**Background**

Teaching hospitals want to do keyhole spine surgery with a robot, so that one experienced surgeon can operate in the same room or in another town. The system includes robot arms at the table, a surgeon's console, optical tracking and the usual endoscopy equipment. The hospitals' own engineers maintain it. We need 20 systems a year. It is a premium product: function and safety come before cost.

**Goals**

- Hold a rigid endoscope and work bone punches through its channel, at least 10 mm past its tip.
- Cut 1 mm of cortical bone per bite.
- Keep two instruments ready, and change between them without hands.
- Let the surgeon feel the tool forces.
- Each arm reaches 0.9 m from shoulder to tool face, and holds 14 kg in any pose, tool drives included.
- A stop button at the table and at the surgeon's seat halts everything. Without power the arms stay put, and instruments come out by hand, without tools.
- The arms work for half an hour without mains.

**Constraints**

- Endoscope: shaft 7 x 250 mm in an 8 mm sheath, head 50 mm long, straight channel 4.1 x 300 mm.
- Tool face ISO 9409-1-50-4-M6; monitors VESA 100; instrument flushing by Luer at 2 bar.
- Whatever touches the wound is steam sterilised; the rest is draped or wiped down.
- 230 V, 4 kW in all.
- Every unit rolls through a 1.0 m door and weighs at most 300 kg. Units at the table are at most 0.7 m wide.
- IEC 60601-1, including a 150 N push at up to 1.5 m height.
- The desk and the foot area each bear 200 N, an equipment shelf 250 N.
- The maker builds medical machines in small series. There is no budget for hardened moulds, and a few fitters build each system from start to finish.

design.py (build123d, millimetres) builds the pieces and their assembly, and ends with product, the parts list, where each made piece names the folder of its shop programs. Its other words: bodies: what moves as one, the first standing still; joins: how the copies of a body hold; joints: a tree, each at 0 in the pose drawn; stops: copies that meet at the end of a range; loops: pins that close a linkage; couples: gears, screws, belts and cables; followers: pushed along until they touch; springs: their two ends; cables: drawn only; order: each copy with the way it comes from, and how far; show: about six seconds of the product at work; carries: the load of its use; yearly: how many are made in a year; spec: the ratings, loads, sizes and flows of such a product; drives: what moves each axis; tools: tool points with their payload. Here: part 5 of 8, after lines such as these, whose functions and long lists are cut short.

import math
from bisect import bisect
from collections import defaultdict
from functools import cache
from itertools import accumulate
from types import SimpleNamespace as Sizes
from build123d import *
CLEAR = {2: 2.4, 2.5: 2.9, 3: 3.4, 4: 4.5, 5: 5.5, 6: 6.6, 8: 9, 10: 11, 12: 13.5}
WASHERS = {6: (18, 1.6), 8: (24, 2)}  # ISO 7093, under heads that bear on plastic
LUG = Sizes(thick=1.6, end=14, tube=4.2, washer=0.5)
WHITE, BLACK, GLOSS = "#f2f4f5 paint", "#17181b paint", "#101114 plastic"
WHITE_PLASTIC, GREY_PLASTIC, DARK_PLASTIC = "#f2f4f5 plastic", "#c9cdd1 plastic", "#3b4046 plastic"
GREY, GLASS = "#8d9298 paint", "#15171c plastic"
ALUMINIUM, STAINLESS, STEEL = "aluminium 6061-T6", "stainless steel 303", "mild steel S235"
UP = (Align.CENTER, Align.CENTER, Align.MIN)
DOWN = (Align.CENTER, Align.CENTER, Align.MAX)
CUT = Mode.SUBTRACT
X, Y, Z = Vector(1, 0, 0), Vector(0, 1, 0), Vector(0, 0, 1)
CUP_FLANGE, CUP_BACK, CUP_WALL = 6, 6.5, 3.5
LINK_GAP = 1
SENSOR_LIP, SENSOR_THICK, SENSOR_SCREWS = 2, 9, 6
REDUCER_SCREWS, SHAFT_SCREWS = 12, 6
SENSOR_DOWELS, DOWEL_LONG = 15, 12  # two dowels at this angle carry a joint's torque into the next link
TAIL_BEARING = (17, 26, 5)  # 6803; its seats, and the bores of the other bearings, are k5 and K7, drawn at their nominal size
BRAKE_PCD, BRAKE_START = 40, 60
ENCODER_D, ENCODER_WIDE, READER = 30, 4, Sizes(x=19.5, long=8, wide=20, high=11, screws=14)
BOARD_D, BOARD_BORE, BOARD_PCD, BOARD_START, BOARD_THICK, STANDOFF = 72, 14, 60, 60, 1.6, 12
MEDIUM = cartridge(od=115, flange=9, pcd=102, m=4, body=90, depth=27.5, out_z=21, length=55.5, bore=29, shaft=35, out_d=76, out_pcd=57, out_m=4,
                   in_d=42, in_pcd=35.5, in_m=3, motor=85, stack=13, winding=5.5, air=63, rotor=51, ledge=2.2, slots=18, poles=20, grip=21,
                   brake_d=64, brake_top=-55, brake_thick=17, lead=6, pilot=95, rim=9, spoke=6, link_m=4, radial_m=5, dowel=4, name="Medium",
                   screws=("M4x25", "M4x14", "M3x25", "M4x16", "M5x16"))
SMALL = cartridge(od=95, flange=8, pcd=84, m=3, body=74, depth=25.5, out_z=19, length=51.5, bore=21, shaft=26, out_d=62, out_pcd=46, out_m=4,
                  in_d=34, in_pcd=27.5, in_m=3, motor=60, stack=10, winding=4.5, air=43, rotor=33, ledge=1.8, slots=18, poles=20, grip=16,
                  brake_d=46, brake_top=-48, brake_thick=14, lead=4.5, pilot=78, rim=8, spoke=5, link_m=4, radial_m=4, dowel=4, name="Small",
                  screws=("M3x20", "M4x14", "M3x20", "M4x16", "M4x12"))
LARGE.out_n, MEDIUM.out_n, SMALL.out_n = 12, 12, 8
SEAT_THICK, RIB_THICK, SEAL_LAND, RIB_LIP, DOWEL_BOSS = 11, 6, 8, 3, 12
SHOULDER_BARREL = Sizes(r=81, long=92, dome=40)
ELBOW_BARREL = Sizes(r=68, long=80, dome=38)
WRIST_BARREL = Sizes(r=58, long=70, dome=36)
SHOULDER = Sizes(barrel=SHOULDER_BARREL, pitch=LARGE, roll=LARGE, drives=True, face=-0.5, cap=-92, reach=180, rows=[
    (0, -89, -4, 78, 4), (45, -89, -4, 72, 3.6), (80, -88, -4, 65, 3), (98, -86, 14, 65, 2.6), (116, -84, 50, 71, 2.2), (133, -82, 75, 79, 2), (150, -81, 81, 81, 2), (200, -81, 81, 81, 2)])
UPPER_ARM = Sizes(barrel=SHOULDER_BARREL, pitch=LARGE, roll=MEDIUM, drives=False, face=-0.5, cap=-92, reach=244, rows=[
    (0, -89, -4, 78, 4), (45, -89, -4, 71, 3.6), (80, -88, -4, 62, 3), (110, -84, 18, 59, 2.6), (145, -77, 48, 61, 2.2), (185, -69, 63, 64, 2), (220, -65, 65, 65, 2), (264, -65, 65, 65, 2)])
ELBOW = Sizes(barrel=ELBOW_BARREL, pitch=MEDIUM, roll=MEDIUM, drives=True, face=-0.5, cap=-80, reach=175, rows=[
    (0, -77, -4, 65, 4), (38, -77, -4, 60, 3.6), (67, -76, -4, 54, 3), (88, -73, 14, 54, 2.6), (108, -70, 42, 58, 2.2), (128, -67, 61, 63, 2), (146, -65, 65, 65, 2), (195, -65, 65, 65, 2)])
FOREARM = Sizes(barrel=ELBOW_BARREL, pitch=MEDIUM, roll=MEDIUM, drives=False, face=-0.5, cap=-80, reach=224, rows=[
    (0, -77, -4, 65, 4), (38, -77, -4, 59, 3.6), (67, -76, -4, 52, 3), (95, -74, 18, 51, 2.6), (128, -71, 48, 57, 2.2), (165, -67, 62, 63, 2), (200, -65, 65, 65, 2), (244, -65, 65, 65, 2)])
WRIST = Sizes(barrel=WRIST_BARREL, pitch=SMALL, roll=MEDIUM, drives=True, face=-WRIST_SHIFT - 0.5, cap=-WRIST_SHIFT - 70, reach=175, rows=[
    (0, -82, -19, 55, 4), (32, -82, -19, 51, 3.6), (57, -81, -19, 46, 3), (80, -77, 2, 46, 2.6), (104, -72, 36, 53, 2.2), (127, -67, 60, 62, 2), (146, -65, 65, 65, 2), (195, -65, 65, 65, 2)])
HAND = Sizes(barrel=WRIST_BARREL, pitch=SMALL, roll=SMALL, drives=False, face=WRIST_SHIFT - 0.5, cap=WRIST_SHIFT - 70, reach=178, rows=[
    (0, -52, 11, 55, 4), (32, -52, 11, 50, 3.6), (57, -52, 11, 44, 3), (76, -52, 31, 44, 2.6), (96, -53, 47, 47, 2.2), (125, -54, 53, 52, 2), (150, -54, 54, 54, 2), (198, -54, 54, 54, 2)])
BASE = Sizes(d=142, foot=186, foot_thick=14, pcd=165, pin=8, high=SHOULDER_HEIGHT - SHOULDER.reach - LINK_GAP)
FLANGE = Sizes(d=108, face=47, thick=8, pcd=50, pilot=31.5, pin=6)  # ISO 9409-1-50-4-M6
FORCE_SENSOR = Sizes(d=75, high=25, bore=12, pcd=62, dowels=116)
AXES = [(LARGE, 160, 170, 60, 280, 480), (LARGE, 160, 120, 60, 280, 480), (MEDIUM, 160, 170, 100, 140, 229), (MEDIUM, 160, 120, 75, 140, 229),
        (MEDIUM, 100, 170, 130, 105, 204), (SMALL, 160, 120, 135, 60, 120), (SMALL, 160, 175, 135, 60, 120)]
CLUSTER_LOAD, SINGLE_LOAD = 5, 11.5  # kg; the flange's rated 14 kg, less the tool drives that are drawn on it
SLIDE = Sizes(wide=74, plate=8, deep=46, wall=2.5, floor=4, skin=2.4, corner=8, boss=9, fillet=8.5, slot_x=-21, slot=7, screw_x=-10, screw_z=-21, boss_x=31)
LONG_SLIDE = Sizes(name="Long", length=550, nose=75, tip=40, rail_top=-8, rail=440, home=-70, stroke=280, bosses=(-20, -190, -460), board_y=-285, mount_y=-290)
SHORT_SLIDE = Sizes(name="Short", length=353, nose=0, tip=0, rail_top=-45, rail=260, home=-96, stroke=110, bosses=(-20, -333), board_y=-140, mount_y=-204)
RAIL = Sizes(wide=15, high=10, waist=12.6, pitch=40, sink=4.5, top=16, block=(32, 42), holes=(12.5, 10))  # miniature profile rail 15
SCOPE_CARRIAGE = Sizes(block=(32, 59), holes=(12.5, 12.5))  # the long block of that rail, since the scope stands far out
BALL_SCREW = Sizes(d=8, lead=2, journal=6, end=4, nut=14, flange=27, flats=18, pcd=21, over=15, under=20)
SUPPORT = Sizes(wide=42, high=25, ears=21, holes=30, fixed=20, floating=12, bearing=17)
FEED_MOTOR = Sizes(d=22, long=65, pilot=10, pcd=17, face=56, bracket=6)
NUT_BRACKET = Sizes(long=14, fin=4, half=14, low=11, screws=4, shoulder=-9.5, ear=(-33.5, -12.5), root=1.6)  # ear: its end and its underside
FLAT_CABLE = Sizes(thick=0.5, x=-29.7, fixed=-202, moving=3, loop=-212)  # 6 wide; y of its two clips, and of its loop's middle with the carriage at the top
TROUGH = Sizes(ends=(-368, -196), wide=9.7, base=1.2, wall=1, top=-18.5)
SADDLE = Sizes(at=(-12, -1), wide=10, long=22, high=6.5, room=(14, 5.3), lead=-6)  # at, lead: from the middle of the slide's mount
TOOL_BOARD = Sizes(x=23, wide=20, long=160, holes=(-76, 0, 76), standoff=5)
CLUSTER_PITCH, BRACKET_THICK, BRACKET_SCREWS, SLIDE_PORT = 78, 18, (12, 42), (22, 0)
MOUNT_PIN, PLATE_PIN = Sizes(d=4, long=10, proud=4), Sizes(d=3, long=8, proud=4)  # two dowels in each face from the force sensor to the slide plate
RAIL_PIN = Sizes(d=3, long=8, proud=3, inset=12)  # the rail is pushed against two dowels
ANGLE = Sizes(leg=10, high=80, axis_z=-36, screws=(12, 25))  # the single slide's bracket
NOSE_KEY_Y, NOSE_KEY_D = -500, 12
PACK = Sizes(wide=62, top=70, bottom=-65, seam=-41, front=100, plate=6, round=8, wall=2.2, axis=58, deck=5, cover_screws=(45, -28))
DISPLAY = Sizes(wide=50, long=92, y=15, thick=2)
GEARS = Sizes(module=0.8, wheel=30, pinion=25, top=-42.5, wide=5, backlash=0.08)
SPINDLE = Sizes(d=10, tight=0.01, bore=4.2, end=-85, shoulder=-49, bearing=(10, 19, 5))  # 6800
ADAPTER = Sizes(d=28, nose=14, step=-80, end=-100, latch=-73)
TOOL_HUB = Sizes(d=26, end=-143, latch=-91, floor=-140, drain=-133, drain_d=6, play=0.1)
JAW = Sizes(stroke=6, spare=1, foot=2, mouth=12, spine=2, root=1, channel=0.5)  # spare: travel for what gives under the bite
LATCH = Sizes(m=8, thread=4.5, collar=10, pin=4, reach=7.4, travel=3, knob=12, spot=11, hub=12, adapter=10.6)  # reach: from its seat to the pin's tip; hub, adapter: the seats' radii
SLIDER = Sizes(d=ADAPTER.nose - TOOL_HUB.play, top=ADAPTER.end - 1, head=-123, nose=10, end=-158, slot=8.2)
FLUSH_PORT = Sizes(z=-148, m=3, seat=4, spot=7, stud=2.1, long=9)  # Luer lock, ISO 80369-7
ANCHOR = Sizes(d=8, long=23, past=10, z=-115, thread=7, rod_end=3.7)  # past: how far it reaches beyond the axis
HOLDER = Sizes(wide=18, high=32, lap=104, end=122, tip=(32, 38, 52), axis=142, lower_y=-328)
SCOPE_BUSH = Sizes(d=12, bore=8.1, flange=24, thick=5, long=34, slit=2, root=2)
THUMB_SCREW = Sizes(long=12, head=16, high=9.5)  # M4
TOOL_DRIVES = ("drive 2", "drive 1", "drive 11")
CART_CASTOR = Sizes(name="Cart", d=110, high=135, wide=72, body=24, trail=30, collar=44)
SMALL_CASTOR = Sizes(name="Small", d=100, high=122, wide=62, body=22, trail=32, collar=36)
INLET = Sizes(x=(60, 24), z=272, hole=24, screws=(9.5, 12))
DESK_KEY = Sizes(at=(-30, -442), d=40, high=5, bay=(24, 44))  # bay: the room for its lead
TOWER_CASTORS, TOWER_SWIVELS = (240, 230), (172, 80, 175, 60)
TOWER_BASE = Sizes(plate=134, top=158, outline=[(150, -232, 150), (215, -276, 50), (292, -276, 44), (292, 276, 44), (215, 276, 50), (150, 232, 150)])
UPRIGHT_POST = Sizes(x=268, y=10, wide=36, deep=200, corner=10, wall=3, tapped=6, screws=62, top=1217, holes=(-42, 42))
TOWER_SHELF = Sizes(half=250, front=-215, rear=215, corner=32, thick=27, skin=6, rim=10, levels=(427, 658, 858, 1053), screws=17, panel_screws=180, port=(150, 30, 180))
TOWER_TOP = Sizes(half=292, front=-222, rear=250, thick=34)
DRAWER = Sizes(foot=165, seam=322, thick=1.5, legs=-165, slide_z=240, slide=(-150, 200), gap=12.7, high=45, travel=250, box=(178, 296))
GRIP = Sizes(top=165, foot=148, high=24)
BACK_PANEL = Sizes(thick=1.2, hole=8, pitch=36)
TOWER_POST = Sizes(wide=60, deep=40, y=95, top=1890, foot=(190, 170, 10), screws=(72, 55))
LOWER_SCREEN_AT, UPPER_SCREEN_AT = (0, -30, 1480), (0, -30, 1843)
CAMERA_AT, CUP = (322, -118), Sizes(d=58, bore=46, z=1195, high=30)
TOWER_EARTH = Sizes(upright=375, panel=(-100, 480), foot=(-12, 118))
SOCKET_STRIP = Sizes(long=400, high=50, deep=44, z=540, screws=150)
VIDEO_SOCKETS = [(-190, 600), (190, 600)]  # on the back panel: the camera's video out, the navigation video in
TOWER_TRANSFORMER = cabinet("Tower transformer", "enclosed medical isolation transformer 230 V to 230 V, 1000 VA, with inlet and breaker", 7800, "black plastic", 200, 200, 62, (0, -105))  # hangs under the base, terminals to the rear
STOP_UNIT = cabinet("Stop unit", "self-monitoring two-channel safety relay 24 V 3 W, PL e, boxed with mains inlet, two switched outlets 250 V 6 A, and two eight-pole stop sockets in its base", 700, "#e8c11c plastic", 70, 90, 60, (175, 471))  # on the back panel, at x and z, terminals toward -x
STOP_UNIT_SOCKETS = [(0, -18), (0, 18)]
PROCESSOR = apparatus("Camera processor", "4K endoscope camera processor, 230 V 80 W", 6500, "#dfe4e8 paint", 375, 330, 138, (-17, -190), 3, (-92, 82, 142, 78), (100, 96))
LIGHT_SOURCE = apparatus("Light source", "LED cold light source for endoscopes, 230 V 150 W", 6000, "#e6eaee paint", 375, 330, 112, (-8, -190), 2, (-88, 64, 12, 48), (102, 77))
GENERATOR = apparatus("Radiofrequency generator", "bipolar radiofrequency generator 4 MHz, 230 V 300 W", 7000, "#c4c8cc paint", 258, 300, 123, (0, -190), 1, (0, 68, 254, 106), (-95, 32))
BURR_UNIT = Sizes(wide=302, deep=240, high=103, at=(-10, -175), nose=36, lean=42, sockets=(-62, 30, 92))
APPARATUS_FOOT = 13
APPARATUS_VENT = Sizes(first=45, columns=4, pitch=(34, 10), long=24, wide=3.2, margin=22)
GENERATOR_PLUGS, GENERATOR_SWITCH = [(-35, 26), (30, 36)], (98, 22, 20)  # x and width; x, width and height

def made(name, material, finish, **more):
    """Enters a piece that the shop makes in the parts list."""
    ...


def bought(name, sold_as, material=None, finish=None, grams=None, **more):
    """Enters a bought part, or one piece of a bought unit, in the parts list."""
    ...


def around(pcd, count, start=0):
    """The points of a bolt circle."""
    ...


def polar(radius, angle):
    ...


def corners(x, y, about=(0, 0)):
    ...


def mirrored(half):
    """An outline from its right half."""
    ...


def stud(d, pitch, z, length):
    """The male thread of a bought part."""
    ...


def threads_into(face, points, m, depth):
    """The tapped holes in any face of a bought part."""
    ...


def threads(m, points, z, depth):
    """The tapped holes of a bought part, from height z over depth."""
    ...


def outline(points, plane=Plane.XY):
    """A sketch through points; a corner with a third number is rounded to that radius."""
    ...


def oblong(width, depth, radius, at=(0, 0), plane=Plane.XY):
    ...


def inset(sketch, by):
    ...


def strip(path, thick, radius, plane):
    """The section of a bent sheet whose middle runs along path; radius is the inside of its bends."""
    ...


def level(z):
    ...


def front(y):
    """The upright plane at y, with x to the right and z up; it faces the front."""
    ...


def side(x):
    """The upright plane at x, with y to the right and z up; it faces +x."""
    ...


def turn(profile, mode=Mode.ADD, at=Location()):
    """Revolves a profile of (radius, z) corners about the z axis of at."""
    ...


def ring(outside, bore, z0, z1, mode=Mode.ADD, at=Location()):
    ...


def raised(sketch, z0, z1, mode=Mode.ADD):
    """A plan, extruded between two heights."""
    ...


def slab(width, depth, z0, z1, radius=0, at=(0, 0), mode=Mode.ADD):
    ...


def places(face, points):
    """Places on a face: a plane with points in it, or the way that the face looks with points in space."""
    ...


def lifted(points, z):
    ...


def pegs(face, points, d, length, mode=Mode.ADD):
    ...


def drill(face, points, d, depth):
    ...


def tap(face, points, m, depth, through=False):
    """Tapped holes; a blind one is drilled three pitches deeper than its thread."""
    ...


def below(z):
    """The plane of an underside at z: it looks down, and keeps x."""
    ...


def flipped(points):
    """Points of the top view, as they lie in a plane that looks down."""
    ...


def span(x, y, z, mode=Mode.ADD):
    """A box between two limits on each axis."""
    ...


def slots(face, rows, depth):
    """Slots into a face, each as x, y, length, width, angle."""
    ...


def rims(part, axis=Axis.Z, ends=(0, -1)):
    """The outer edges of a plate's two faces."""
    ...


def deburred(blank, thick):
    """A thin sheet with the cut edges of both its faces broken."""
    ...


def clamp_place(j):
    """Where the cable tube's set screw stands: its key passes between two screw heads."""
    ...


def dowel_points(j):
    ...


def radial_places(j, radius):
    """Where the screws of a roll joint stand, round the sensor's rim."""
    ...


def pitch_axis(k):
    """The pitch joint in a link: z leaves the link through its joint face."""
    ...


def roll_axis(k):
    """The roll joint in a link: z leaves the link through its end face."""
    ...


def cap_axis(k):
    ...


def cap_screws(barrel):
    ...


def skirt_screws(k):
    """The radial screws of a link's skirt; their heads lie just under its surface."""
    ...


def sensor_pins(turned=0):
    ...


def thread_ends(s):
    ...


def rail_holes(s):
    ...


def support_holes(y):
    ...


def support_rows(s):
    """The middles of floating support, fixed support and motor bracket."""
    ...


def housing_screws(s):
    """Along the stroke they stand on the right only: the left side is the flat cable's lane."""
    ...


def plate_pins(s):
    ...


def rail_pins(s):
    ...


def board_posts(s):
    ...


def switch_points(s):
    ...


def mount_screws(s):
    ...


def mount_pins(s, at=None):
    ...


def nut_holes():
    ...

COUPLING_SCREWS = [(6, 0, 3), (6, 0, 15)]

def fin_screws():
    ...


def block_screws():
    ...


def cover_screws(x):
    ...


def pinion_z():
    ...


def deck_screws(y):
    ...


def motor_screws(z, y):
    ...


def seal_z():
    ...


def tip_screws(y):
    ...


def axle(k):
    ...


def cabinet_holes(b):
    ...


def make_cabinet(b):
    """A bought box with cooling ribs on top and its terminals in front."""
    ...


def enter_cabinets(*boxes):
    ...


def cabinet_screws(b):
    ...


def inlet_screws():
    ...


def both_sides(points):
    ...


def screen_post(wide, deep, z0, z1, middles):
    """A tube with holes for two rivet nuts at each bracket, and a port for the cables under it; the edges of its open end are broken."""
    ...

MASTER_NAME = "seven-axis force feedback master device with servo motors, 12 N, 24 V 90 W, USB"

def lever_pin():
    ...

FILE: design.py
@bought("Master lever", MASTER_NAME, "aluminium", GREY, 12)
def make_master_lever():
    """The forefinger closes the jaw with it."""
    with BuildPart() as lever:
        extrude(outline([(4, -4, 3), (4, 39, 8), (-30, 39, 2), (-30, 34, 2), (-4, 34, 3), (-4, -4, 3)], Plane(lever_pin())), 7, both=True)
        with Locations(lever_pin()):
            Box(10, 18, 5.2, mode=CUT)
        ring(4.1, 0, -7, 7, CUT, lever_pin())
    return lever.part


JOYSTICK_NAME = "Hall effect finger joystick with ring light, spring centred, 5 V, bush M22"


@bought("Joystick base", JOYSTICK_NAME, "PA6", "#69b4f0 plastic", 30, threads=stud(22, 1.5, 0, -8))
def make_joystick_base():
    with BuildPart() as base:
        turn([(0, -22), (9.5, -22), (9.5, -8), (11, -8), (11, 0), (27, 0), (27, 3, 1), (17, 5), (17, 10), (0, 10)])
        with Locations((0, 0, 8)):
            Sphere(7.05, mode=CUT)
    return base.part


@bought("Joystick knob", JOYSTICK_NAME, "PC-ABS", WHITE_PLASTIC, 20)
def make_joystick_knob():
    with BuildPart() as knob:
        turn([(0, 8), (3, 8), (3, 14), (20, 16, 1), (15, 66, 3), (0, 66)])
        with Locations((0, 0, 8)):
            Sphere(7)
    return knob.part


@bought("Desk key", "flat capacitive key 40, self-adhesive, 5 V", "PC", DARK_PLASTIC, 8)
def make_desk_key():
    with BuildPart() as key:
        turn([(0, 0), (DESK_KEY.d / 2, 0), (DESK_KEY.d / 2, DESK_KEY.high, 1.5), (0, DESK_KEY.high)])
    return key.part


@bought("Keyboard", "washable compact keyboard 305 x 110, USB", "silicone and ABS", WHITE_PLASTIC, 520)
def make_keyboard():
    with BuildPart() as keyboard:
        slab(305, 110, 0, 16, 8)
        with Locations((0, 0, 16)), GridLocations(19.4, 19.4, 15, 5):
            Box(16, 16, 5, align=UP)
    return keyboard.part


@bought("Mouse", "washable wireless mouse 108 x 62", "ABS", WHITE_PLASTIC, 90)
def make_mouse():
    with BuildPart() as mouse:
        loft([oblong(62 * k, 108 * k, 30 * k, (0, -8 * (1 - k)), level(z)) for z, k in ((0, 0.96), (10, 1), (22, 0.88), (31, 0.6), (35, 0.25))])
    return mouse.part

# ================================================================ Endoscopy tower
def post_screws():
    return both_sides([(UPRIGHT_POST.x, UPRIGHT_POST.y + k * UPRIGHT_POST.screws) for k in (-1, 1)])


def tower_plan(by=0):
    return inset(outline(mirrored(TOWER_BASE.outline)), by) if by else outline(mirrored(TOWER_BASE.outline))


enter_cabinets(TOWER_TRANSFORMER, STOP_UNIT)


def make_stop_unit():
    """Its stop sockets look out through the back panel."""
    with BuildPart() as box:
        add(make_cabinet(STOP_UNIT))
        drill(below(0), flipped(STOP_UNIT_SOCKETS), 20, 12)
    return box.part


def on_back_panel(points):
    """Points of the stop unit's base, as x and z of the tower."""
    return [(STOP_UNIT.at[0] + y, STOP_UNIT.at[1] - x) for x, y in points]


@made("Tower plate", STEEL, "#2b2e33 paint")
def make_tower_plate():
    top, thick = level(TOWER_BASE.plate), TOWER_BASE.plate - SMALL_CASTOR.high
    with BuildPart() as plate:
        raised(tower_plan(4), SMALL_CASTOR.high, TOWER_BASE.plate)
        drill(top, post_screws(), CLEAR[8], thick)
        tap(top, corners(*TOWER_CASTORS), 12, thick, through=True)
        drill(top, flipped(cabinet_screws(TOWER_TRANSFORMER)), CLEAR[4], thick)
    return plate.part


@made("Tower base", "ABS", "#1d1f23 paint")
def make_tower_base():
    b = TOWER_BASE
    with BuildPart() as base:
        raised(tower_plan(), b.plate, b.top)
        fillet(rims(base, ends=(-1,)), 6)
        drill(level(b.top), post_screws(), CLEAR[8], b.top - b.plate)
        drill(below(b.plate), corners(*TOWER_CASTORS) + cabinet_screws(TOWER_TRANSFORMER), 16, 8)
    return base.part


def upright_section():
    """An extrusion with three chambers and two screw channels."""
    p = UPRIGHT_POST
    with BuildSketch() as profile:
        RectangleRounded(p.wide, p.deep, p.corner)
        with Locations(((p.tapped - p.wall) / 2, 0)):
            RectangleRounded(p.wide - p.wall - p.tapped, p.deep - 2 * p.wall, p.corner - p.wall, mode=CUT)
        with Locations(*[(0, k * p.screws) for k in (-1, 1)]):
            Rectangle(p.wide - 2, p.wall)
            Circle(7)
            Circle(3.4, mode=CUT)
    return profile.sketch


def upright_holes():
    rows = [z - TOWER_SHELF.screws for z in TOWER_SHELF.levels] + [DRAWER.slide_z, DRAWER.seam + 35]
    return [(y, z) for y in UPRIGHT_POST.holes for z in rows]


@made("Tower upright", "aluminium 6063-T6", WHITE)
def make_tower_upright():
    """Its tapped side looks toward -x."""
    p = UPRIGHT_POST
    with BuildPart() as upright:
        raised(upright_section(), TOWER_BASE.top, p.top)
        for face in (level(p.top), below(TOWER_BASE.top)):
            drill(face, [(0, k * p.screws) for k in (-1, 1)], 8, 24)
        tap(-X, [(-p.wide / 2, y, z) for y, z in upright_holes()], 5, p.tapped, through=True)
        tap(-X, [(-p.wide / 2, 0, TOWER_EARTH.upright)], 4, p.tapped, through=True)
    return upright.part


def upright_ys():
    return [UPRIGHT_POST.y + y for y in UPRIGHT_POST.holes]


@made("Tower shelf", "ABS", WHITE)
def make_tower_shelf():
    """Its top is z = 0; the leads go down through the slot at its back."""
    s = TOWER_SHELF
    with BuildPart() as shelf:
        raised(outline(mirrored([(s.half, s.front, s.corner), (s.half, s.rear, 4)])), -s.thick, 0)
        chamfer(rims(shelf, ends=(-1,)), 1.5)
        for y0, y1 in ((s.front + s.rim + 4, -105), (-95, s.rear - s.rim - 4)):
            slab(2 * (s.half - s.rim), y1 - y0, -s.thick, -s.skin, 22, (0, (y0 + y1) / 2), CUT)
        slab(*s.port[:2], -s.skin, 0, 12, (0, s.port[2]), CUT)
        for k in (-1, 1):
            drill(k * X, [(k * s.half, y, -s.screws) for y in upright_ys()], CLEAR[5], s.rim)
        tap(Y, [(k * s.panel_screws, s.rear, -s.screws) for k in (-1, 1)], 4, s.rim + 4, through=True)
    return shelf.part


def foot_plate_screws():
    return corners(*TOWER_POST.screws, (0, TOWER_POST.y - 20))


def tower_top():
    return UPRIGHT_POST.top + TOWER_TOP.thick


@made("Tower top", "ABS", "#1d1f23 paint")
def make_tower_top():
    t, low, top = TOWER_TOP, UPRIGHT_POST.top, level(tower_top())
    with BuildPart() as plate:
        raised(outline(mirrored([(t.half, t.front, 36), (t.half, t.rear, 36)])), low, tower_top())
        fillet(rims(plate, ends=(-1,)), 4)
        slab(2 * TOWER_SHELF.half - 20, 190, low, tower_top() - 8, 22, (0, t.front + 115), CUT)
        drill(top, post_screws(), CLEAR[8], t.thick)
        drill(top, post_screws(), WASHERS[8][0] + 1, 12)
        slab(44, 70, low, tower_top(), 12, (0, TOWER_POST.y + 15), CUT)
        tap(top, foot_plate_screws(), 6, 20)
        tap(below(low), flipped(cup_screws()), 4, 10)
    return plate.part


def drawer_path(rear):
    x, y = TOWER_SHELF.half - DRAWER.thick / 2, TOWER_SHELF.front + DRAWER.thick / 2
    return [(-x, rear), (-x, y), (x, y), (x, rear)]


def drawer_band(rear, z0, z1):
    extrude(strip(drawer_path(rear), DRAWER.thick, TOWER_SHELF.corner - DRAWER.thick, level(z0)), z1 - z0, dir=Z)


def drawer_fascia_blank():
    half = TOWER_SHELF.half
    with BuildPart() as fascia:
        drawer_band(TOWER_SHELF.rear, DRAWER.seam + 1, TOWER_SHELF.levels[0] - TOWER_SHELF.thick - 1)
        drill(side(half), [(y, DRAWER.seam + 35) for y in upright_ys()], CLEAR[5], 2 * half)
        drill(side(half), [(UPRIGHT_POST.y, TOWER_EARTH.upright)], CLEAR[4], 2 * half)
    return fascia.part


@made("Drawer fascia", "steel DC01", WHITE)
def make_drawer_fascia():
    return deburred(drawer_fascia_blank(), DRAWER.thick)


@made("Drawer side", "steel DC01", WHITE)
def make_drawer_side():
    near, far, low = DRAWER.legs + 1, TOWER_SHELF.rear, TOWER_BASE.top + 1
    with BuildPart() as plate:
        slab(far - near, DRAWER.seam - low, 0, DRAWER.thick, 1, ((near + far) / 2, (DRAWER.seam + low) / 2))
        drill(level(DRAWER.thick), [(y, DRAWER.slide_z) for y in upright_ys()], CLEAR[5], DRAWER.thick)
    return plate.part


def grip_outline(more, y):
    top = DRAWER.seam - 1
    return outline(mirrored([(GRIP.foot + more, top - GRIP.high - more, 3), (GRIP.top + more, top)]), front(y))


def drawer_front_blank():
    with BuildPart() as panel:
        drawer_band(DRAWER.legs, DRAWER.foot, DRAWER.seam - 1)
        extrude(grip_outline(0, TOWER_SHELF.front), DRAWER.thick, dir=Y, mode=CUT)
    return panel.part


@made("Drawer front", "steel DC01", WHITE)
def make_drawer_front():
    return deburred(drawer_front_blank(), DRAWER.thick)


@made("Drawer grip", "PA12", "#101114 paint")
def make_drawer_grip():
    """The recess for the fingers, behind the notch of the front."""
    y = TOWER_SHELF.front + DRAWER.thick
    with BuildPart() as grip:
        extrude(grip_outline(6, y), 24, dir=Y)
        extrude(grip_outline(0, y), 21.5, dir=Y, mode=CUT)
    return grip.part


def runner_x():
    return TOWER_SHELF.half - DRAWER.thick - DRAWER.gap


def runner_screws():
    return [(y, DRAWER.slide_z) for y in (DRAWER.slide[0] + 35, DRAWER.slide[1] - 60)]


@made("Drawer box", "steel DC01", WHITE)
def make_drawer_box():
    t, half, (low, top) = DRAWER.thick, runner_x(), DRAWER.box
    x, z, near, far = half - t / 2, low + t / 2, TOWER_SHELF.front + 1.5 * t, DRAWER.slide[1]
    with BuildPart() as box:
        extrude(strip([(-x, top), (-x, z), (x, z), (x, top)], t, t, front(far - 3 * t)), far - 3 * t - near - 16)
        extrude(strip([(near, top - 10), (near, z), (far, z), (far, top)], t, t, side(0)), half - 19, both=True)
        drill(side(half), runner_screws(), CLEAR[4], 2 * half)
    return box.part


SLIDE_NAME = "ball bearing drawer slide 350 x 45 x 12.7 with hold-in detent, 35 kg"


@bought("Drawer rail", SLIDE_NAME, "steel", "zinc steel", 230)
def make_drawer_rail():
    """It lies against x = 0 and is open toward -x."""
    h, (near, far) = DRAWER.high / 2, DRAWER.slide
    with BuildPart() as channel:
        span((-DRAWER.gap + 1.5, 0), (near, far), (-h, h))
        span((-DRAWER.gap, -1.5), (near, far), (1.5 - h + 2, h - 3.5), CUT)
        span((-DRAWER.gap + 3, -1.5), (near, far), (1.5 - h, h - 1.5), CUT)
        drill(-X, [(-1.5, y, 0) for y in upright_ys()], CLEAR[5], 1.5)
    return channel.part


@bought("Drawer runner", SLIDE_NAME, "steel", "zinc steel", 200, threads=threads_into(-X, [(-DRAWER.gap, y, 0) for y, _ in runner_screws()], 4, 5))
def make_drawer_runner():
    h, (near, far) = DRAWER.high / 2, DRAWER.slide
    with BuildPart() as runner:
        span((-DRAWER.gap, -1.6), (near, far), (3.6 - h, h - 3.6))
        span((-DRAWER.gap + 3.1, -1.6), (near, far), (1.55 - h, h - 1.55))
        span((-DRAWER.gap + 5, 0), (near, far), (-12, 12), CUT)
        drill(-X, [(-DRAWER.gap, y, 0) for y in upright_ys()], 12, 5)
        drill(-X, [(-DRAWER.gap, y, 0) for y, _ in runner_screws()], 4, 5)
    return runner.part


def panel_holes():
    return both_sides([(TOWER_SHELF.panel_screws, z - TOWER_SHELF.screws) for z in TOWER_SHELF.levels])


def strip_screws():
    return both_sides([(SOCKET_STRIP.screws, SOCKET_STRIP.z)])


def panel_vents():
    """Rows of holes behind the three upper boxes."""
    pitch = BACK_PANEL.pitch
    return [(pitch * i, z + 40 + pitch * k) for z in TOWER_SHELF.levels[1:] for k in range(4) for i in range(-6, 7)]


@made("Back panel", "steel DC01", "#b9bec4 paint")
def make_back_panel():
    low, high, t = TOWER_BASE.top + 1, UPRIGHT_POST.top - 1, BACK_PANEL.thick
    with BuildPart() as panel:
        slab(2 * TOWER_SHELF.half, high - low, 0, t, 4, (0, (low + high) / 2))
        drill(level(t), panel_vents(), BACK_PANEL.hole, t)
        drill(level(t), [*panel_holes(), *strip_screws(), *on_back_panel(cabinet_holes(STOP_UNIT)), TOWER_EARTH.panel], CLEAR[4], t)
        drill(level(t), [(0, SOCKET_STRIP.z)], 30, t)
        drill(level(t), VIDEO_SOCKETS + on_back_panel(STOP_UNIT_SOCKETS), INLET.hole, t)
        drill(level(t), [(x - u, z + v) for x, z in VIDEO_SOCKETS for u, v in inlet_screws()], CLEAR[3], t)
    return panel.part


@bought("Socket strip", "medical socket strip, 6 IEC outlets, 250 V 10 A, with breaker and C14 inlet", "aluminium", "#9aa0a6 paint", 900, threads=threads(4, both_sides([(SOCKET_STRIP.screws, 0)]), 0, 9))
def make_socket_strip():
    s = SOCKET_STRIP
    with BuildPart() as bar:
        slab(s.long, s.high, 0, s.deep, 4)
        with Locations((0, 0, s.deep)), GridLocations(56, 0, 6, 1):
            Box(32, 24, 12, align=DOWN, mode=CUT)
        drill(below(0), both_sides([(s.screws, 0)]), 4, 9)
    return bar.part


@made("Tower post foot", STEEL, "#17181b paint")
def make_tower_post_foot():
    wide, deep, thick = TOWER_POST.foot
    with BuildPart() as foot:
        slab(wide, deep, tower_top(), tower_top() + thick, 30, (0, TOWER_POST.y - 20))
        slab(48, 28, tower_top(), tower_top() + thick, 8, (0, TOWER_POST.y), CUT)
        drill(level(tower_top() + thick), foot_plate_screws(), CLEAR[6], thick)
        tap(level(tower_top() + thick), [TOWER_EARTH.foot], 4, thick, through=True)
    return foot.part


@made("Tower post", STEEL, "#17181b paint")
def make_tower_post():
    p = TOWER_POST
    with BuildPart() as post:
        screen_post(p.wide, p.deep, tower_top() + p.foot[2], p.top, [LOWER_SCREEN_AT[2], UPPER_SCREEN_AT[2]])
    return post.part


def cup_screws():
    return [(TOWER_TOP.half - 22, CAMERA_AT[1] + k * 12) for k in (-1, 1)]


@made("Camera holder", "PA12", "#c9cdd1 paint")
def make_camera_holder():
    low = UPRIGHT_POST.top
    with BuildPart() as holder:
        slab(CAMERA_AT[0] - TOWER_TOP.half + 34, 40, low - 6, low, 6, ((CAMERA_AT[0] + TOWER_TOP.half - 34) / 2, CAMERA_AT[1]))
        ring(CUP.d, 0, CUP.z, CUP.z + CUP.high, at=Pos(*CAMERA_AT))
        drill(level(CUP.z + CUP.high), [CAMERA_AT], CUP.bore, CUP.high - 3)
        drill(level(CUP.z + 3), [CAMERA_AT], 22, 3)
        drill(level(low), cup_screws(), CLEAR[4], 6)
    return holder.part


CAMERA_NAME = "endoscope camera head with zoom coupler, 5 V"


@bought("Camera head", CAMERA_NAME, "aluminium", "#8f959e paint", 190)
def make_camera_head():
    r = CUP.bore / 2 - 0.3
    with BuildPart() as head:
        turn([(0, -14), (6, -14), (8, 0), (r, 0, 3), (r, 68, 8), (0, 68)])
    return head.part


@bought("Camera coupler", CAMERA_NAME, "aluminium", "#17181b paint", 70)
def make_camera_coupler():
    with BuildPart() as coupler:
        turn([(0, 68), (16, 68), (16, 84, 1), (13, 84), (13, 100), (23, 100, 1), (23, 111, 1), (9, 111), (9, 104), (0, 104)])
    return coupler.part


def make_apparatus(a):
    """Its front lies in y = 0."""
    half = a.wide / 2
    with BuildPart() as box:
        extrude(oblong(a.wide, a.high - APPARATUS_FOOT, 5, (0, (a.high + APPARATUS_FOOT) / 2), front(a.deep)), a.deep)
        chamfer(rims(box, Axis.Y, (0,)), 2)
        pegs(Plane.XY, corners(half - 35, a.deep / 2 - 35, (0, a.deep / 2)), 28, APPARATUS_FOOT)
        if a is not GENERATOR:
            v = APPARATUS_VENT
            for k in (-1, 1):
                vents = [(k * (v.first + v.pitch[0] * i), z, v.long, v.wide, 0) for i in range(v.columns) for z in range(APPARATUS_FOOT + v.margin, a.high - v.margin + 5, v.pitch[1])]
                slots(Plane((k * half, 0, 0), x_dir=(0, k, 0), z_dir=(k, 0, 0)), vents, 2)
            extrude(oblong(24, 12, 3, (45 - half, APPARATUS_FOOT + 12), front(0)), 2)
            span((10 - half, half - 10), (0, 1.5), (APPARATUS_FOOT + 23, APPARATUS_FOOT + 25), CUT)
            span((-6, -4), (0, 1.5), (APPARATUS_FOOT + 25, a.high - 6), CUT)
            pegs(front(0), [(35 + 18 * i, APPARATUS_FOOT + 13) for i in range(7)], 10, 2)
            ring(38, 14, 0, 7, at=front(0).location * Pos(*a.socket))
    return box.part


def make_apparatus_front(a):
    x, z, wide, high = a.window
    with BuildPart() as glass:
        extrude(oblong(wide, high, 3, (x, z), front(0)), 2 + 4 * (a is GENERATOR))
        if a is GENERATOR:
            extrude(generator_window(), 6, mode=CUT)
            ring(26, 12, 6, 9, at=front(0).location * Pos(*a.socket))
            slots(front(-6), [(x, a.socket[1], long, 10, 0) for x, long in GENERATOR_PLUGS], 4)
            extrude(oblong(*GENERATOR_SWITCH[1:], 2, (GENERATOR_SWITCH[0], a.socket[1]), front(-6)), 3)
    return glass.part


def generator_window():
    return oblong(GENERATOR.wide - 26, 60, 3, (0, 83), front(0))


@bought("Generator keys", GENERATOR.sold_as, "PET", WHITE_PLASTIC, 40)
def make_generator_keys():
    with BuildPart() as keys:
        extrude(generator_window(), 5)
        for x, wide in ((-82, 52), (-18, 42), (56, 42)):
            extrude(oblong(wide, 24, 2, (x, 94), front(-5)), -5, mode=CUT)
        pegs(front(-5), [(x, 66) for x in (-28, -8, 14, 46, 66, 92)], 10, 1.5)
    return keys.part


for _a, _glass in ((PROCESSOR, GLASS), (LIGHT_SOURCE, "#4a4f58 plastic"), (GENERATOR, "#434a56 plastic")):
    bought(_a.name, _a.sold_as, "steel and electronics", _a.finish, _a.grams)
    bought(_a.name + " front", _a.sold_as, "PC", _glass, round(_a.window[2] * _a.window[3] / 400) + 1)

BURR_NAME = "burr and shaver console, 230 V 200 W"


def burr_face():
    """The sloped top of the burr unit's front."""
    return Plane(Pos(0, 0, BURR_UNIT.nose) * Rot(90 - BURR_UNIT.lean, 0, 0))


@bought("Burr unit", BURR_NAME, "PC-ABS and electronics", WHITE_PLASTIC, 3500)
def make_burr_unit():
    b = BURR_UNIT
    back = (b.high - b.nose) * math.tan(math.radians(b.lean))
    with BuildPart() as box:
        extrude(outline([(0, 0), (b.deep, 0), (b.deep, b.high, 20), (back, b.high, 20), (0, b.nose, 12)], side(0)), b.wide / 2, both=True)
        extrude(outline(mirrored([(b.wide / 2, 0, 6), (b.wide / 2, 45, 60), (b.wide / 2 - 28, b.high + 1, 36)]), front(b.deep)), b.deep, mode=Mode.INTERSECT)
        for x in b.sockets:
            ring(24, 12, 0, 6, at=front(0).location * Pos(x, 17))
    return box.part


@bought("Burr unit front", BURR_NAME, "glass", "#2f3d52 plastic", 50)
def make_burr_unit_front():
    with BuildPart() as glass:
        extrude(oblong(204, 68, 14, (0, 42), burr_face()), 2)
        extrude(oblong(104, 50, 2, (-32, 42), burr_face().offset(2)), -0.8, mode=CUT)
    return glass.part


# ================================================================ Where each copy sits, what it moves with, and when it goes in
PLACES, BODIES = defaultdict(list), defaultdict(list, frame=[])
JOINS, JOINTS, COUPLES, DRIVES, STOPS, TOOLS, CABLES, ORDER, FOLLOWERS, SPRINGS, LOOPS = ([] for _ in range(11))
OVER = Rot(180, 0, 0)


def standing(x, y, angle):
    return Location((x, y, 0), (0, 0, angle))


def spot(at, *point):
    return list((at * Pos(*point)).position)


def way(at, direction=Z):
    return list(((at * Pos(direction)).position - at.position).normalized())


def spread(at, points, z=0, then=Location()):
    return [at * Pos(x, y, z) * then for x, y in points]


def aimed(at, face, points):
    return [at * place for place in places(face, points)]


def fit(name, at, body="frame"):
    PLACES[name].append(at)
    BODIES[body].append(f"{name}-{len(PLACES[name])}")
    return BODIES[body][-1]


def unit(steps, parts, at, direction=None, travel=40):
    """The pieces of a bought unit, as (name, body), which go in together."""
    return step(steps, [fit(name, at, body) for name, body in parts], direction or way(at), travel)


def step(steps, copies, direction=None, travel=40):
    steps.append({"put": list(copies), **({"from": direction, "travel": travel} if direction else {})})
    return copies


def put(steps, name, at, body="frame", direction=None, travel=40):
    """One copy in a step of its own; it comes along its own z axis unless a direction is given."""
    return step(steps, [fit(name, at, body)], direction or way(at), travel)[0]


def screws(steps, size, seats, body="frame", standard="ISO4762", travel=70, away=()):
    """Screws that are driven from one side; away lists the further moves by which they are brought there.
    Cap screws are class 12.9, the others A2. In metal they get threadlocker; in and on plastics a quarter of the usual torque."""
    name = {"ISO4762": "Cap screw ", "ISO7380": "Button screw ", "ISO10642": "Countersunk screw ", "ISO4026": "Set screw "}[standard] + size
    bought(name, f"{standard} {size}", finish="zinc steel" if standard == "ISO4762" else "stainless steel")
    step(steps, [fit(name, at, body) for at in seats], way(seats[0]), travel)
    if away:
        steps[-1] = {"put": steps[-1]["put"], "path": [[length * part for part in direction] for direction, length in ((way(seats[0]), travel), *away)]}


def nuts(steps, m, seats, body="frame"):
    bought(f"Nut M{m}", f"ISO4032 M{m}", finish="stainless steel")
    return step(steps, [fit(f"Nut M{m}", at, body) for at in seats], way(seats[0]), 15)


def dowels(steps, d, length, seats, body="frame"):
    bought(f"Dowel pin {d}x{length}", f"ISO2338 {d}x{length}")
    return step(steps, [fit(f"Dowel pin {d}x{length}", at, body) for at in seats], way(seats[0]), length)


def pins(steps, pin, holder, faces, body):
    """Dowels that are pressed into the holder, and stand proud of its face."""
    join("press", holder, *dowels(steps, pin.d, pin.long, [face * Pos(0, 0, pin.proud - pin.long) for face in faces], body))


def washed_screws(steps, m, length, seats):
    bought(f"Large washer M{m}", "large washer ISO7093 M{}, {} x {}".format(m, *WASHERS[m]), "steel", "zinc steel", round(WASHERS[m][0] ** 2 * WASHERS[m][1] / 185, 1))
    several(steps, f"Large washer M{m}", seats)
    screws(steps, f"M{m}x{length}", [at * Pos(0, 0, WASHERS[m][1]) for at in seats])


def grommets(steps, g, wall, seats):
    join("snap", wall, *several(steps, g.name, seats, travel=10))


def earth_lug(steps, at):
    """A lug and its lock washer; the paint is masked under it. Gives the seat of its screw or nut."""
    put(steps, "Earth lug", at, travel=10)
    put(steps, "Toothed lock washer", at * Pos(0, 0, LUG.thick), travel=10)
    return at * Pos(0, 0, LUG.thick + LUG.washer)


def earth(steps, at):
    screws(steps, "M4x8", [earth_lug(steps, at)], standard="ISO7380", travel=15)


def several(steps, name, seats, body="frame", direction=None, travel=40):
    """Copies of one piece that come from the same side."""
    return step(steps, [fit(name, at, body) for at in seats], direction or way(seats[0]), travel)


def group(steps, name, inner, direction=None, travel=40):
    """What was built aside goes in as one."""
    steps.append({"group": name, "steps": inner})
    step(steps, ["@" + name], direction, travel)


def joint(name, kind, on, at, limits=None, **more):
    """A joint along the z axis of at; the body that it moves has its name."""
    JOINTS.append({"name": name, "type": kind, "on": on, "moves": name, "at": spot(at, 0, 0, 0), "axis": way(at), **({"range": limits} if limits else {}), **more})
    return name


def join(how, one, *others):
    JOINS.extend([one, other, how] for other in others)


def via(body, at, point, direction):
    return [body, spot(at, *point), way(at, Vector(direction))]


def cable(d, finish, *through):
    CABLES.append({"d": d, "finish": finish, "through": list(through)})


def fit_cartridge(steps, name, axis, at, angle, on):
    """One joint, with its z = 0 on the seat of body on, turned to angle. The torque sensor gets its dowels on the bench, so that no press force passes its spokes or the reducer."""
    j, ratio, limit, speed, rated, peak = axis
    size, gear = j.name, "Forearm" if j is MEDIUM and ratio == 100 else j.name
    out, ahead, behind = at * Rot(0, 0, angle), way(at), way(at, -Z)
    moves, spins = joint(name, "hinge", on, at, [-limit - angle, limit - angle]), joint(name + " rotor", "hinge", on, at)
    back, cup_steps, gear_steps, shaft_steps, tube_steps, sensor_steps = at * Pos(0, 0, j.back), [], [], [], [], []

    housing, output, wave = step(gear_steps, [fit(f"{gear} reducer housing", at, on), fit(f"{gear} reducer output", out, moves), fit(f"{gear} reducer input", at, spins)])
    shaft = put(shaft_steps, f"{size} rotor shaft", at, spins)
    join("glue", shaft, unit(shaft_steps, [("Tube bearing outer ring", spins), ("Tube bearing inner ring", moves)], at * Pos(0, 0, j.tube_seat), travel=25)[0])
    group(gear_steps, name + " rotor shaft", shaft_steps, behind, 10)
    magnets = put(gear_steps, f"{size} rotor", at, spins, behind, 65)
    screws(gear_steps, j.screws[2], spread(at, around(j.in_pcd, SHAFT_SCREWS), j.shaft_end, OVER), spins)
    join("glue", shaft, magnets)

    cup = put(cup_steps, f"{size} motor cup", at, on)
    seat = at * Pos(0, 0, j.tail_seat - TAIL_BEARING[2])
    _, inner = step(cup_steps, [fit("Tail bearing outer ring", seat, on), fit("Tail bearing inner ring", seat, spins)], ahead, 100)
    step(cup_steps, [fit(f"{size} brake", at, on), fit(f"{size} brake disc", at, spins)], ahead, 95)
    screws(cup_steps, "M3x12", spread(back, around(BRAKE_PCD, 3, BRAKE_START), 0, OVER), on)
    stack, _ = step(cup_steps, [fit(f"{size} stator", at, on), fit(f"{size} windings", at, on)], ahead, 75)
    join("glue", cup, stack)
    join("press", cup, put(cup_steps, f"{size} lip seal", at, on, ahead, 12))
    join("press", shaft, inner)
    group(cup_steps, name + " gearing", gear_steps, ahead, 110)
    join("press", shaft, put(cup_steps, "Motor encoder ring", back * Pos(0, 0, -5.5), spins, behind, 10))
    join("glue", put(tube_steps, f"{size} cable tube", out, moves), put(tube_steps, "Output encoder ring", back * Pos(0, 0, -READER.high), moves, behind, 10))
    group(cup_steps, name + " cable tube", tube_steps, behind, 150)
    put(cup_steps, "Encoder reader", back * OVER, on, travel=15)
    screws(cup_steps, "M2x8", spread(back, [(READER.x, y * READER.screws / 2) for y in (-1, 1)], -3, OVER), on)
    posts = spread(back, around(BOARD_PCD, 3, BOARD_START), 0, OVER)
    step(cup_steps, [fit("Board standoff", place, on) for place in posts], behind, 10)
    put(cup_steps, "Joint board", back * Pos(0, 0, -STANDOFF) * OVER, on, travel=10)
    screws(cup_steps, "M3x8", [place * Pos(0, 0, STANDOFF + BOARD_THICK) for place in posts], on)

    group(steps, name + " cartridge", cup_steps, ahead, 120)
    screws(steps, j.screws[0], spread(at, around(j.pcd, REDUCER_SCREWS), CUP_FLANGE + j.flange), on)
    sensor = put(sensor_steps, f"{size} torque sensor", out, moves)
    join("press", sensor, *dowels(sensor_steps, j.dowel, DOWEL_LONG, spread(out, dowel_points(j), j.top - DOWEL_LONG / 2), moves))
    group(steps, name + " torque sensor", sensor_steps, ahead, 20)
    screws(steps, j.screws[1], spread(out, around(j.out_pcd, j.out_n), j.top), moves)
    screws(steps, "M3x5", [out * clamp_place(j)], moves, "ISO4026", 10)
    join("glue", sensor, put(steps, f"{size} gauge ring", out, moves, travel=10))
    COUPLES.append({"follows": spins, "drive": name, "ratio": -ratio, "between": [wave, output], "unit": True})
    DRIVES.append({"joint": name, "by": [stack, magnets], "rated": rated, "peak": peak, "speed": speed, "brake": True})
    return Sizes(j=j, at=at, out=out, on=on, moves=moves)


def arm_frames(seat, pose):
    """The places of the six links, and the seats of the seven joints."""
    links, seats = [], [seat * Pos(0, 0, BASE.high)]
    for (near, far, twist), roll, pitch in zip(((SHOULDER, UPPER_ARM, 0), (ELBOW, FOREARM, 0), (WRIST, HAND, 180)), pose[0::2], pose[1::2]):
        links.append(seats[-1] * Rot(0, 0, roll + twist) * Pos(0, 0, LINK_GAP + near.reach) * Rot(0, 90, 0))
        links.append(links[-1] * Rot(0, pitch, 0) * Rot(0, 0, 180))
        seats += [links[-2] * pitch_axis(near), links[-1] * roll_axis(far)]
    return links, seats


def fit_arm(steps, name, seat, pose):
    """An arm on its base. Gives its joints, from the base out, and the face of its force sensor."""
    links, seats = arm_frames(seat, pose)
    joints, body = [], "frame"
    kinds = (("Shoulder link", SHOULDER), ("Upper arm link", UPPER_ARM), ("Elbow link", ELBOW), ("Forearm link", FOREARM), ("Wrist link", WRIST), ("Hand link", HAND))
    for n, ((piece, k), place) in enumerate(zip(kinds, links)):
        joints.append(fit_cartridge(steps, f"{name} J{n + 1}", AXES[n], seats[n], pose[n], body))
        j, out, body = joints[-1].j, joints[-1].out, joints[-1].moves
        joints[-1].link, joints[-1].shape = place, k
        put(steps, piece, place, body, way(out), 50)
        if k.drives:
            for screw in skirt_screws(k):
                screws(steps, j.screws[4], [place * screw], body, "ISO10642")
        else:
            screws(steps, j.screws[3], spread(out, around(j.link_pcd, SENSOR_SCREWS, 30), j.top + RIB_THICK), body)
    joints.append(fit_cartridge(steps, f"{name} J7", AXES[6], seats[6], pose[6], body))
    for (piece, k), place, owner in zip(kinds, links, joints):
        cap = place * cap_axis(k)
        put(steps, {SHOULDER_BARREL.r: "Shoulder cap", ELBOW_BARREL.r: "Elbow cap", WRIST_BARREL.r: "Wrist cap"}[k.barrel.r], cap, owner.moves, travel=35)
        screws(steps, "M3x8", spread(cap, cap_screws(k.barrel), 3), owner.moves)
    out, body = joints[-1].out, joints[-1].moves
    face, flange_steps, sensor_steps = out * Pos(0, 0, FLANGE.face), [], []
    flange = put(flange_steps, "Tool flange", out, body)
    join("press", flange, *dowels(flange_steps, FLANGE.pin, DOWEL_LONG, [face * Pos(*polar(FLANGE.pcd / 2, 45), -DOWEL_LONG / 2)], body))
    group(steps, name + " tool flange", flange_steps, way(out), 45)
    for screw in radial_places(SMALL, FLANGE.d / 2 - 0.4):
        screws(steps, SMALL.screws[4], [out * screw], body, "ISO10642")
    pins(sensor_steps, MOUNT_PIN, put(sensor_steps, "Force sensor", face, body), spread(face, sensor_pins(), FORCE_SENSOR.high), body)
    group(steps, name + " force sensor", sensor_steps, way(face), 12)
    screws(steps, "M6x16", spread(face, around(FLANGE.pcd, 4), 9), body)
    return joints, face * Pos(0, 0, FORCE_SENSOR.high)


UPRIGHT = Rot(-90, 0, 0)  # z of a turned piece along the slide


def fixed_clip(at):
    return at * Pos(FLAT_CABLE.x, FLAT_CABLE.fixed, SLIDE.floor - SLIDE.deep + TROUGH.base)


def moving_clip(home):
    return home * Pos(FLAT_CABLE.x, FLAT_CABLE.moving, NUT_BRACKET.ear[1]) * OVER

def fit_slide(steps, name, s, at, on):
    """Rail, screw, motor, switches and board on a slide's plate. Each screw support is tightened with the carriage run up to it, which lines it up with the rail.
    Gives the carriage's body and place."""
    top, foot = thread_ends(s)
    home, axis = at * Pos(0, s.home, 0), at * Pos(SLIDE.screw_x, 0, SLIDE.screw_z)
    feed = joint(name + " feed", "slide", on, home * Rot(90, 0, 0), [0, s.stroke])
    spins = joint(name + " screw", "hinge", on, axis * UPRIGHT)
    up, down, behind, inner = way(at, Y), way(at, -Y), way(at, -Z), []
    plate = put(steps, f"{s.name} slide plate", at, on)
    pins(steps, RAIL_PIN, plate, spread(at, rail_pins(s)), on)
    pins(steps, PLATE_PIN, plate, spread(at, plate_pins(s), -SLIDE.plate, OVER), on)
    _, carriage = step(steps, [fit(f"{s.name} rail", at, on), fit(f"{s.name} rail block", home, feed)], way(at), 20)
    covered = [(x, y) for x, y in rail_holes(s) if abs(y - s.home) < RAIL.block[1] / 2 + 3]
    for holes in ([hole for hole in rail_holes(s) if hole not in covered], covered):
        screws(steps, "M3x10", aimed(at, Z, lifted(holes, RAIL.high - RAIL.sink)), on, travel=30)
    steps[-1]["aside"] = {carriage: [2 * RAIL.block[1] * part for part in down]}

    floating, fixed, bracket = (axis * Pos(0, y, 0) for y in support_rows(s))
    nut_at = axis * Pos(0, s.home - NUT_BRACKET.long / 2, 0) * UPRIGHT
    screw, nut = step(inner, [fit(f"{s.name} ball screw", axis * Pos(0, foot, 0) * UPRIGHT, spins), fit(f"{s.name} ball nut", nut_at, feed)])
    follower = put(inner, "Nut bracket", home, feed, up, 45)
    if s.nose:
        join("glue", follower, put(inner, "Cable clip", moving_clip(home), feed, travel=10))
    screws(inner, "M3x10", spread(nut_at, nut_holes(), -4, OVER), feed, travel=15)
    for piece, place, direction in (("Floating support", floating, up), ("Fixed support", fixed, down)):
        join("press", screw, unit(inner, [(piece, on), (piece + " ring", spins)], place, direction, 45)[1])
    coupling = axis * Pos(0, foot - 49, 0) * UPRIGHT
    put(inner, "Feed coupling", coupling, spins, down, 12)
    motor_steps, face = [], axis * Pos(0, foot - FEED_MOTOR.face, 0) * Rot(90, 0, 0)
    put(motor_steps, "Motor bracket", bracket, on)
    motor, shaft = unit(motor_steps, [("Feed motor", on), ("Feed motor shaft", spins)], face, travel=20)
    screws(motor_steps, "M2x10", spread(face, around(FEED_MOTOR.pcd, 2), -FEED_MOTOR.bracket, OVER), on, travel=20)
    group(inner, name + " feed motor", motor_steps, down, 15)
    screws(inner, "M3x4", aimed(coupling, X, COUPLING_SCREWS), spins, "ISO4026", 20)
    group(steps, name + " screw drive", inner, behind, 60)
    screws(steps, "M3x25", aimed(at, -Z, [(x, y, -SLIDE.plate - SUPPORT.ears) for row in support_rows(s) for x, y in support_holes(row)]), on)
    step(steps, [fit("Limit switch", place, on) for place in spread(at, switch_points(s), -SLIDE.plate, OVER)], behind, 40)
    screws(steps, "M3x10", aimed(at, -Z, lifted(switch_points(s), -SLIDE.plate - 6)), on)
    step(steps, [fit("Short standoff", place, on) for place in spread(at, board_posts(s), -SLIDE.plate, OVER)], behind, 40)
    board = at * Pos(TOOL_BOARD.x, s.board_y, -SLIDE.plate - TOOL_BOARD.standoff) * OVER
    put(steps, "Tool board", board, on)
    screws(steps, "M3x5", spread(board, [(0, y) for y in TOOL_BOARD.holes], BOARD_THICK), on)
    COUPLES.append({"follows": spins, "drive": feed, "ratio": 360 / BALL_SCREW.lead, "between": [screw, nut], "unit": True})
    DRIVES.append({"joint": feed, "by": [motor, shaft], "rated": 100, "peak": 150, "speed": 50, "brake": True})
    return feed, home


def fit_bracket(steps, piece, mount, on, face, s, slides):
    """The dowels of its slides are pressed in on the bench; then it goes onto the force sensor."""
    bench = []
    bracket = put(bench, piece, mount, on)
    pins(bench, MOUNT_PIN, bracket, [place for at in slides for place in spread(at, mount_pins(s), -SLIDE.deep)], on)
    group(steps, piece.lower(), bench, way(face), 15)
    return bracket


def close_slide(steps, name, s, at, on, inner):
    """The housing goes onto its bracket first, then the loaded plate onto the housing."""
    housing = put(steps, f"{s.name} slide housing", at, on, travel=20)
    screws(steps, "M4x10", aimed(at, Z, lifted(mount_screws(s), SLIDE.floor - SLIDE.deep)), on)
    if s.nose:
        join("glue", put(steps, "Cable trough", at, on), housing, put(steps, "Cable clip", fixed_clip(at), on))
    else:
        join("glue", housing, put(steps, "Lead saddle", at * Pos(0, s.mount_y, SLIDE.floor - SLIDE.deep) * Pos(*SADDLE.at), on))
    group(steps, name + " slide", inner, way(at), 45)
    screws(steps, "M3x35", aimed(at, -Z, lifted(housing_screws(s), 7 - SLIDE.deep)), on, travel=45)
    return housing


def status_light(steps, at, x, on, housing):
    join("glue", housing, put(steps, "Status light", at * Pos(x * (SLIDE.wide / 2 + 0.5), 0, 0), on, way(at, x * X), 10))


def fit_latch(steps, axis, radius, z, body):
    """It is screwed in once; from then on its knob is pulled to change the piece."""
    unit(steps, [("Latch body", body), ("Latch pin", body)], aimed(axis, Y, [(0, radius, z)])[0], travel=11)


def pushed_joint(name, roll, axis):
    return joint(name, "slide", roll, axis * OVER, [0, JAW.stroke])


def fit_adapter(steps, name, axis, roll, rod):
    """The adapter with its sealed push pin latches onto the spindle. Gives the pin."""
    adapter, plunger, pushed = [], [], pushed_joint(name + " push pin", roll, axis)
    put(adapter, "Tool adapter", axis, roll)
    pin = put(plunger, "Push pin", axis, pushed)
    put(plunger, "Push pin seal", axis * Pos(0, 0, seal_z()), pushed, travel=5)
    group(adapter, name + " plunger", plunger, way(axis), 40)
    group(steps, name + " adapter", adapter, way(axis, -Z), 25)
    fit_latch(steps, axis, LATCH.adapter, ADAPTER.latch, roll)
    FOLLOWERS.append({"joint": pushed, "between": [pin, rod], "toward": -1})
    return pin


def fit_punch(steps, name, axis, roll, pin):
    """The punch is built by itself, and latches onto the adapter. The rod stands still in the hub; the push pin drives slider and tube against the spring."""
    punch, blade, cuts, up, down = [], [], pushed_joint(name + " blade", roll, axis), way(axis), way(axis, -Z)
    put(punch, "Tool hub", axis, roll)
    spring = put(punch, "Jaw spring", axis * Pos(0, 0, TOOL_HUB.floor), roll, travel=65)
    slider = put(blade, "Punch slider", axis, cuts)
    join("glue", slider, put(blade, "Punch tube", axis, cuts, down, 12))
    group(punch, name + " cutter", blade, up, 440)
    anchor = axis * Pos(0, -ANCHOR.past, ANCHOR.z) * UPRIGHT
    put(punch, "Rod anchor", anchor, roll, travel=26)
    put(punch, "Punch rod", axis, roll, down, 410)
    put(punch, "Anchor screw", anchor * Pos(0, 0, ANCHOR.long), roll, travel=20)
    put(punch, "Flush port", aimed(axis, X, [(FLUSH_PORT.seat, 0, FLUSH_PORT.z)])[0], cuts, travel=10)
    group(steps, name + " punch", punch, down, 25)
    fit_latch(steps, axis, LATCH.hub, TOOL_HUB.latch, roll)
    FOLLOWERS.append({"joint": cuts, "between": [slider, pin], "toward": -1})
    SPRINGS.append({"copy": spring, "from": [roll, spot(axis, 0, 0, TOOL_HUB.floor)], "to": [cuts, spot(axis, 0, 0, SLIDER.head)]})


def fit_pack(steps, name, home, feed, with_tool):
    axis, idler = home * Pos(0, 0, PACK.axis) * UPRIGHT, home * Pos(0, 0, pinion_z()) * UPRIGHT
    roll, turns = joint(name + " roll", "hinge", feed, axis, [-180, 180]), joint(name + " pinion", "hinge", feed, idler)
    jaw = joint(name + " jaw", "slide", feed, axis * OVER, [0, JAW.stroke])
    up, down, pack, deck = way(axis), way(axis, -Z), [], []
    gear_block = put(pack, "Gear block", home, feed)
    rings = [("Spindle bearing outer ring", feed), ("Spindle bearing inner ring", roll)]
    upper = unit(pack, rings, axis * Pos(0, 0, SPINDLE.shoulder - SPINDLE.bearing[2]), up, 20)
    spindle = put(pack, "Spindle", axis * Rot(0, 0, 90), roll, travel=50)  # a sleeve backs the upper inner ring through the empty lower seat
    lower = unit(pack, rings, axis * Pos(0, 0, PACK.bottom), down, 30)
    for outer, inner in (upper, lower):
        join("press", gear_block, outer)
        join("press", spindle, inner)
    put(deck, "Motor deck", home, feed)
    top = Pos(0, 0, PACK.seam + PACK.deck)
    meshed = idler * Rot(0, 0, 90 + 180 / GEARS.pinion)
    motor, shaft = step(deck, [fit("Roll motor", idler * top, feed), fit("Roll motor shaft", meshed * top, turns)], up, 20)
    drive, rod = unit(deck, [("Jaw drive", feed), ("Jaw drive rod", jaw)], axis * top, travel=55)
    screws(deck, "M2x6", aimed(home, -Y, [p for z in (PACK.axis, pinion_z()) for p in motor_screws(z, PACK.seam + 2.5)]), feed, travel=60)
    pinion = put(deck, "Pinion", meshed, turns, down, 10)
    join("glue", shaft, pinion)
    group(pack, name + " motors", deck, up, 50)
    screws(pack, "M3x10", aimed(home, Y, deck_screws(PACK.seam + PACK.deck)), feed, travel=90)
    put(pack, "Pack plate", home, feed, way(home, -Z), 10)
    screws(pack, "M4x14", aimed(home, -Z, lifted(block_screws(), RAIL.top)), feed, travel=20)
    group(steps, name + " pack", pack, way(home), 20)
    screws(steps, "M3x10", aimed(home, Z, lifted(corners(*RAIL.holes), RAIL.top + PACK.plate)), feed, travel=85)
    screws(steps, "M3x8", aimed(home, -X, fin_screws()), feed, travel=25)
    cover = put(steps, "Pack cover", home, feed, travel=90)
    for x in (-1, 1):
        screws(steps, "M2.5x6", aimed(home, x * X, cover_screws(x)), feed, "ISO7380", 15)
    join("glue", cover, put(steps, "Pack display", home * Pos(0, DISPLAY.y, PACK.front - 1.2), feed, travel=10))
    pin = fit_adapter(steps, name, axis, roll, rod)
    if with_tool:
        fit_punch(steps, name, axis, roll, pin)
    COUPLES.append({"follows": turns, "drive": roll, "ratio": -GEARS.wheel / GEARS.pinion, "between": [pinion, spindle]})
    DRIVES.append({"joint": roll, "by": [motor, shaft], "rated": 0.5, "peak": 0.7, "speed": 180})
    DRIVES.append({"joint": jaw, "by": [drive, rod], "rated": 200, "peak": 400, "speed": 10})


def fit_cluster(steps, face, on):
    """Three long slides with their drive packs. Gives their places."""
    mount = face * Rot(0, 0, -90)
    seats = [mount * Pos(k * CLUSTER_PITCH, -LONG_SLIDE.mount_y, BRACKET_THICK + SLIDE.deep) for k in (-1, 0, 1)]
    bracket = fit_bracket(steps, "Cluster bracket", mount, on, face, LONG_SLIDE, seats)
    screws(steps, "M5x16", spread(mount, around(FORCE_SENSOR.pcd, 4, 45), BRACKET_THICK - 10), on)
    slides = []
    for k, name in enumerate(TOOL_DRIVES):
        at, inner = seats[k], []
        feed, home = fit_slide(inner, name, LONG_SLIDE, at, on)
        plate = inner[0]["put"][0]
        fit_pack(inner, name, home, feed, with_tool=k > 0)
        join("glue", plate, put(inner, "Nose key", at * Pos(0, NOSE_KEY_Y, -1.5), on, travel=10), put(inner, "Nose guard", at * Pos(0, 5.5 - LONG_SLIDE.length, 0), on, travel=10))
        housing = close_slide(steps, name, LONG_SLIDE, at, on, inner)
        if k != 1:
            status_light(steps, at, k - 1, on, housing)
        slides.append(Sizes(s=LONG_SLIDE, at=at, home=home, on=on, feed=feed, light=k - 1))
    TOOLS.append({"on": bracket, "at": spot(slides[1].home, 0, TOOL_HUB.end, PACK.axis), "payload_kg": CLUSTER_LOAD})
    return slides


def fit_single(steps, face, on):
    """The short slide with its two holders. Gives its place."""
    mount = face * Plane((0, 0, 0), x_dir=(0, 0, 1), z_dir=(0, 1, 0)).location * Pos(SLIDE.wide / 2 + 1.5 + ANGLE.leg, 0, -ANGLE.axis_z)
    at, inner = mount * Pos(0, -SHORT_SLIDE.mount_y, 0), []
    bracket = fit_bracket(steps, "Single bracket", mount, on, face, SHORT_SLIDE, [at])
    screws(steps, "M5x12", spread(face, around(FORCE_SENSOR.pcd, 4, 45), ANGLE.leg - 5.5), on)
    feed, home = fit_slide(inner, "scope", SHORT_SLIDE, at, on)
    lower = at * Pos(0, HOLDER.lower_y, 0)
    put(inner, "Upper holder", home, feed, travel=20)
    screws(inner, "M3x10", aimed(home, Z, lifted(corners(*SCOPE_CARRIAGE.holes), RAIL.top + PACK.plate)), feed, travel=110)
    screws(inner, "M3x8", aimed(home, -X, fin_screws()), feed, travel=25)
    put(inner, "Lower holder", lower, on, travel=20)
    screws(inner, "M3x25", aimed(lower, Z, lifted(corners(*RAIL.holes), RAIL.top + 3)), on, travel=110)
    for piece, place, body in (("Holder tip", home, feed), ("Guide tip", lower, on)):
        tip = put(inner, piece, place, body, travel=25)
        screws(inner, "M4x25", aimed(place, Y, tip_screws(HOLDER.tip[1] / 2)), body, travel=35)
    put(inner, "Scope bush", home * Pos(0, HOLDER.tip[1] / 2, HOLDER.axis) * UPRIGHT, feed)
    join("snap", tip, put(inner, "Guide bush", lower * Pos(0, HOLDER.tip[1] / 2, HOLDER.axis) * UPRIGHT, on, travel=45))
    put(inner, "Thumb screw", aimed(home, -X, [(-SCOPE_BUSH.d / 2 - THUMB_SCREW.long, 0, HOLDER.axis)])[0], feed, travel=15)
    status_light(steps, at, 1, on, close_slide(steps, "scope", SHORT_SLIDE, at, on, inner))
    TOOLS.append({"on": bracket, "at": spot(lower, 0, 0, HOLDER.axis), "payload_kg": SINGLE_LOAD})
    return [Sizes(s=SHORT_SLIDE, at=at, home=home, on=on, feed=feed, light=1)]


def fit_castors(steps, name, k, at, points, swivels):
    for (x, y), angle, corner in zip(points, swivels, ("front left", "rear left", "front right", "rear right")):
        place = at * Pos(x, y, 0) * Rot(0, 0, angle)
        fork = joint(f"{name} {corner} castor", "hinge", "frame", place * Pos(0, 0, k.high - 10))
        wheels = joint(f"{name} {corner} wheel", "hinge", fork, place * axle(k))
        parts = [("stem", "frame"), ("fork", fork), ("wheels", wheels), ("caps", wheels), *[("guard", fork)] * (k is CART_CASTOR)]
        unit(steps, [(f"{k.name} castor {part}", body) for part, body in parts], place, way(at, -Z), 20)


def fit_cabinet(steps, b, floor, thick, size="M4x10"):
    """A box on a shelf whose top is the z = 0 of floor, screwed from below."""
    at = floor * Pos(*b.at)
    put(steps, b.name, at, travel=10)
    screws(steps, size, spread(at, cabinet_holes(b), -thick, OVER), travel=15)
    return at


def fit_stop_button(steps, name, at, panel):
    pressed = joint(name + " stop button", "slide", "frame", at * OVER, [0, 4])
    JOINTS[-1]["holds_by"] = unit(steps, [("Stop switch", "frame"), ("Stop mushroom", pressed)], at)
    put(steps, "Stop nut", at * Pos(0, 0, -panel) * OVER, travel=25)


def fit_inlet(steps, name, at, plastic=0):
    """In a plastic or thin wall of that thickness its screws have nuts."""
    put(steps, name, at, travel=30)
    screws(steps, "M3x10" if plastic else "M3x8", spread(at, inlet_screws(), 2.5), standard="ISO7380")
    if plastic:
        nuts(steps, 3, spread(at, inlet_screws(), -plastic, OVER))
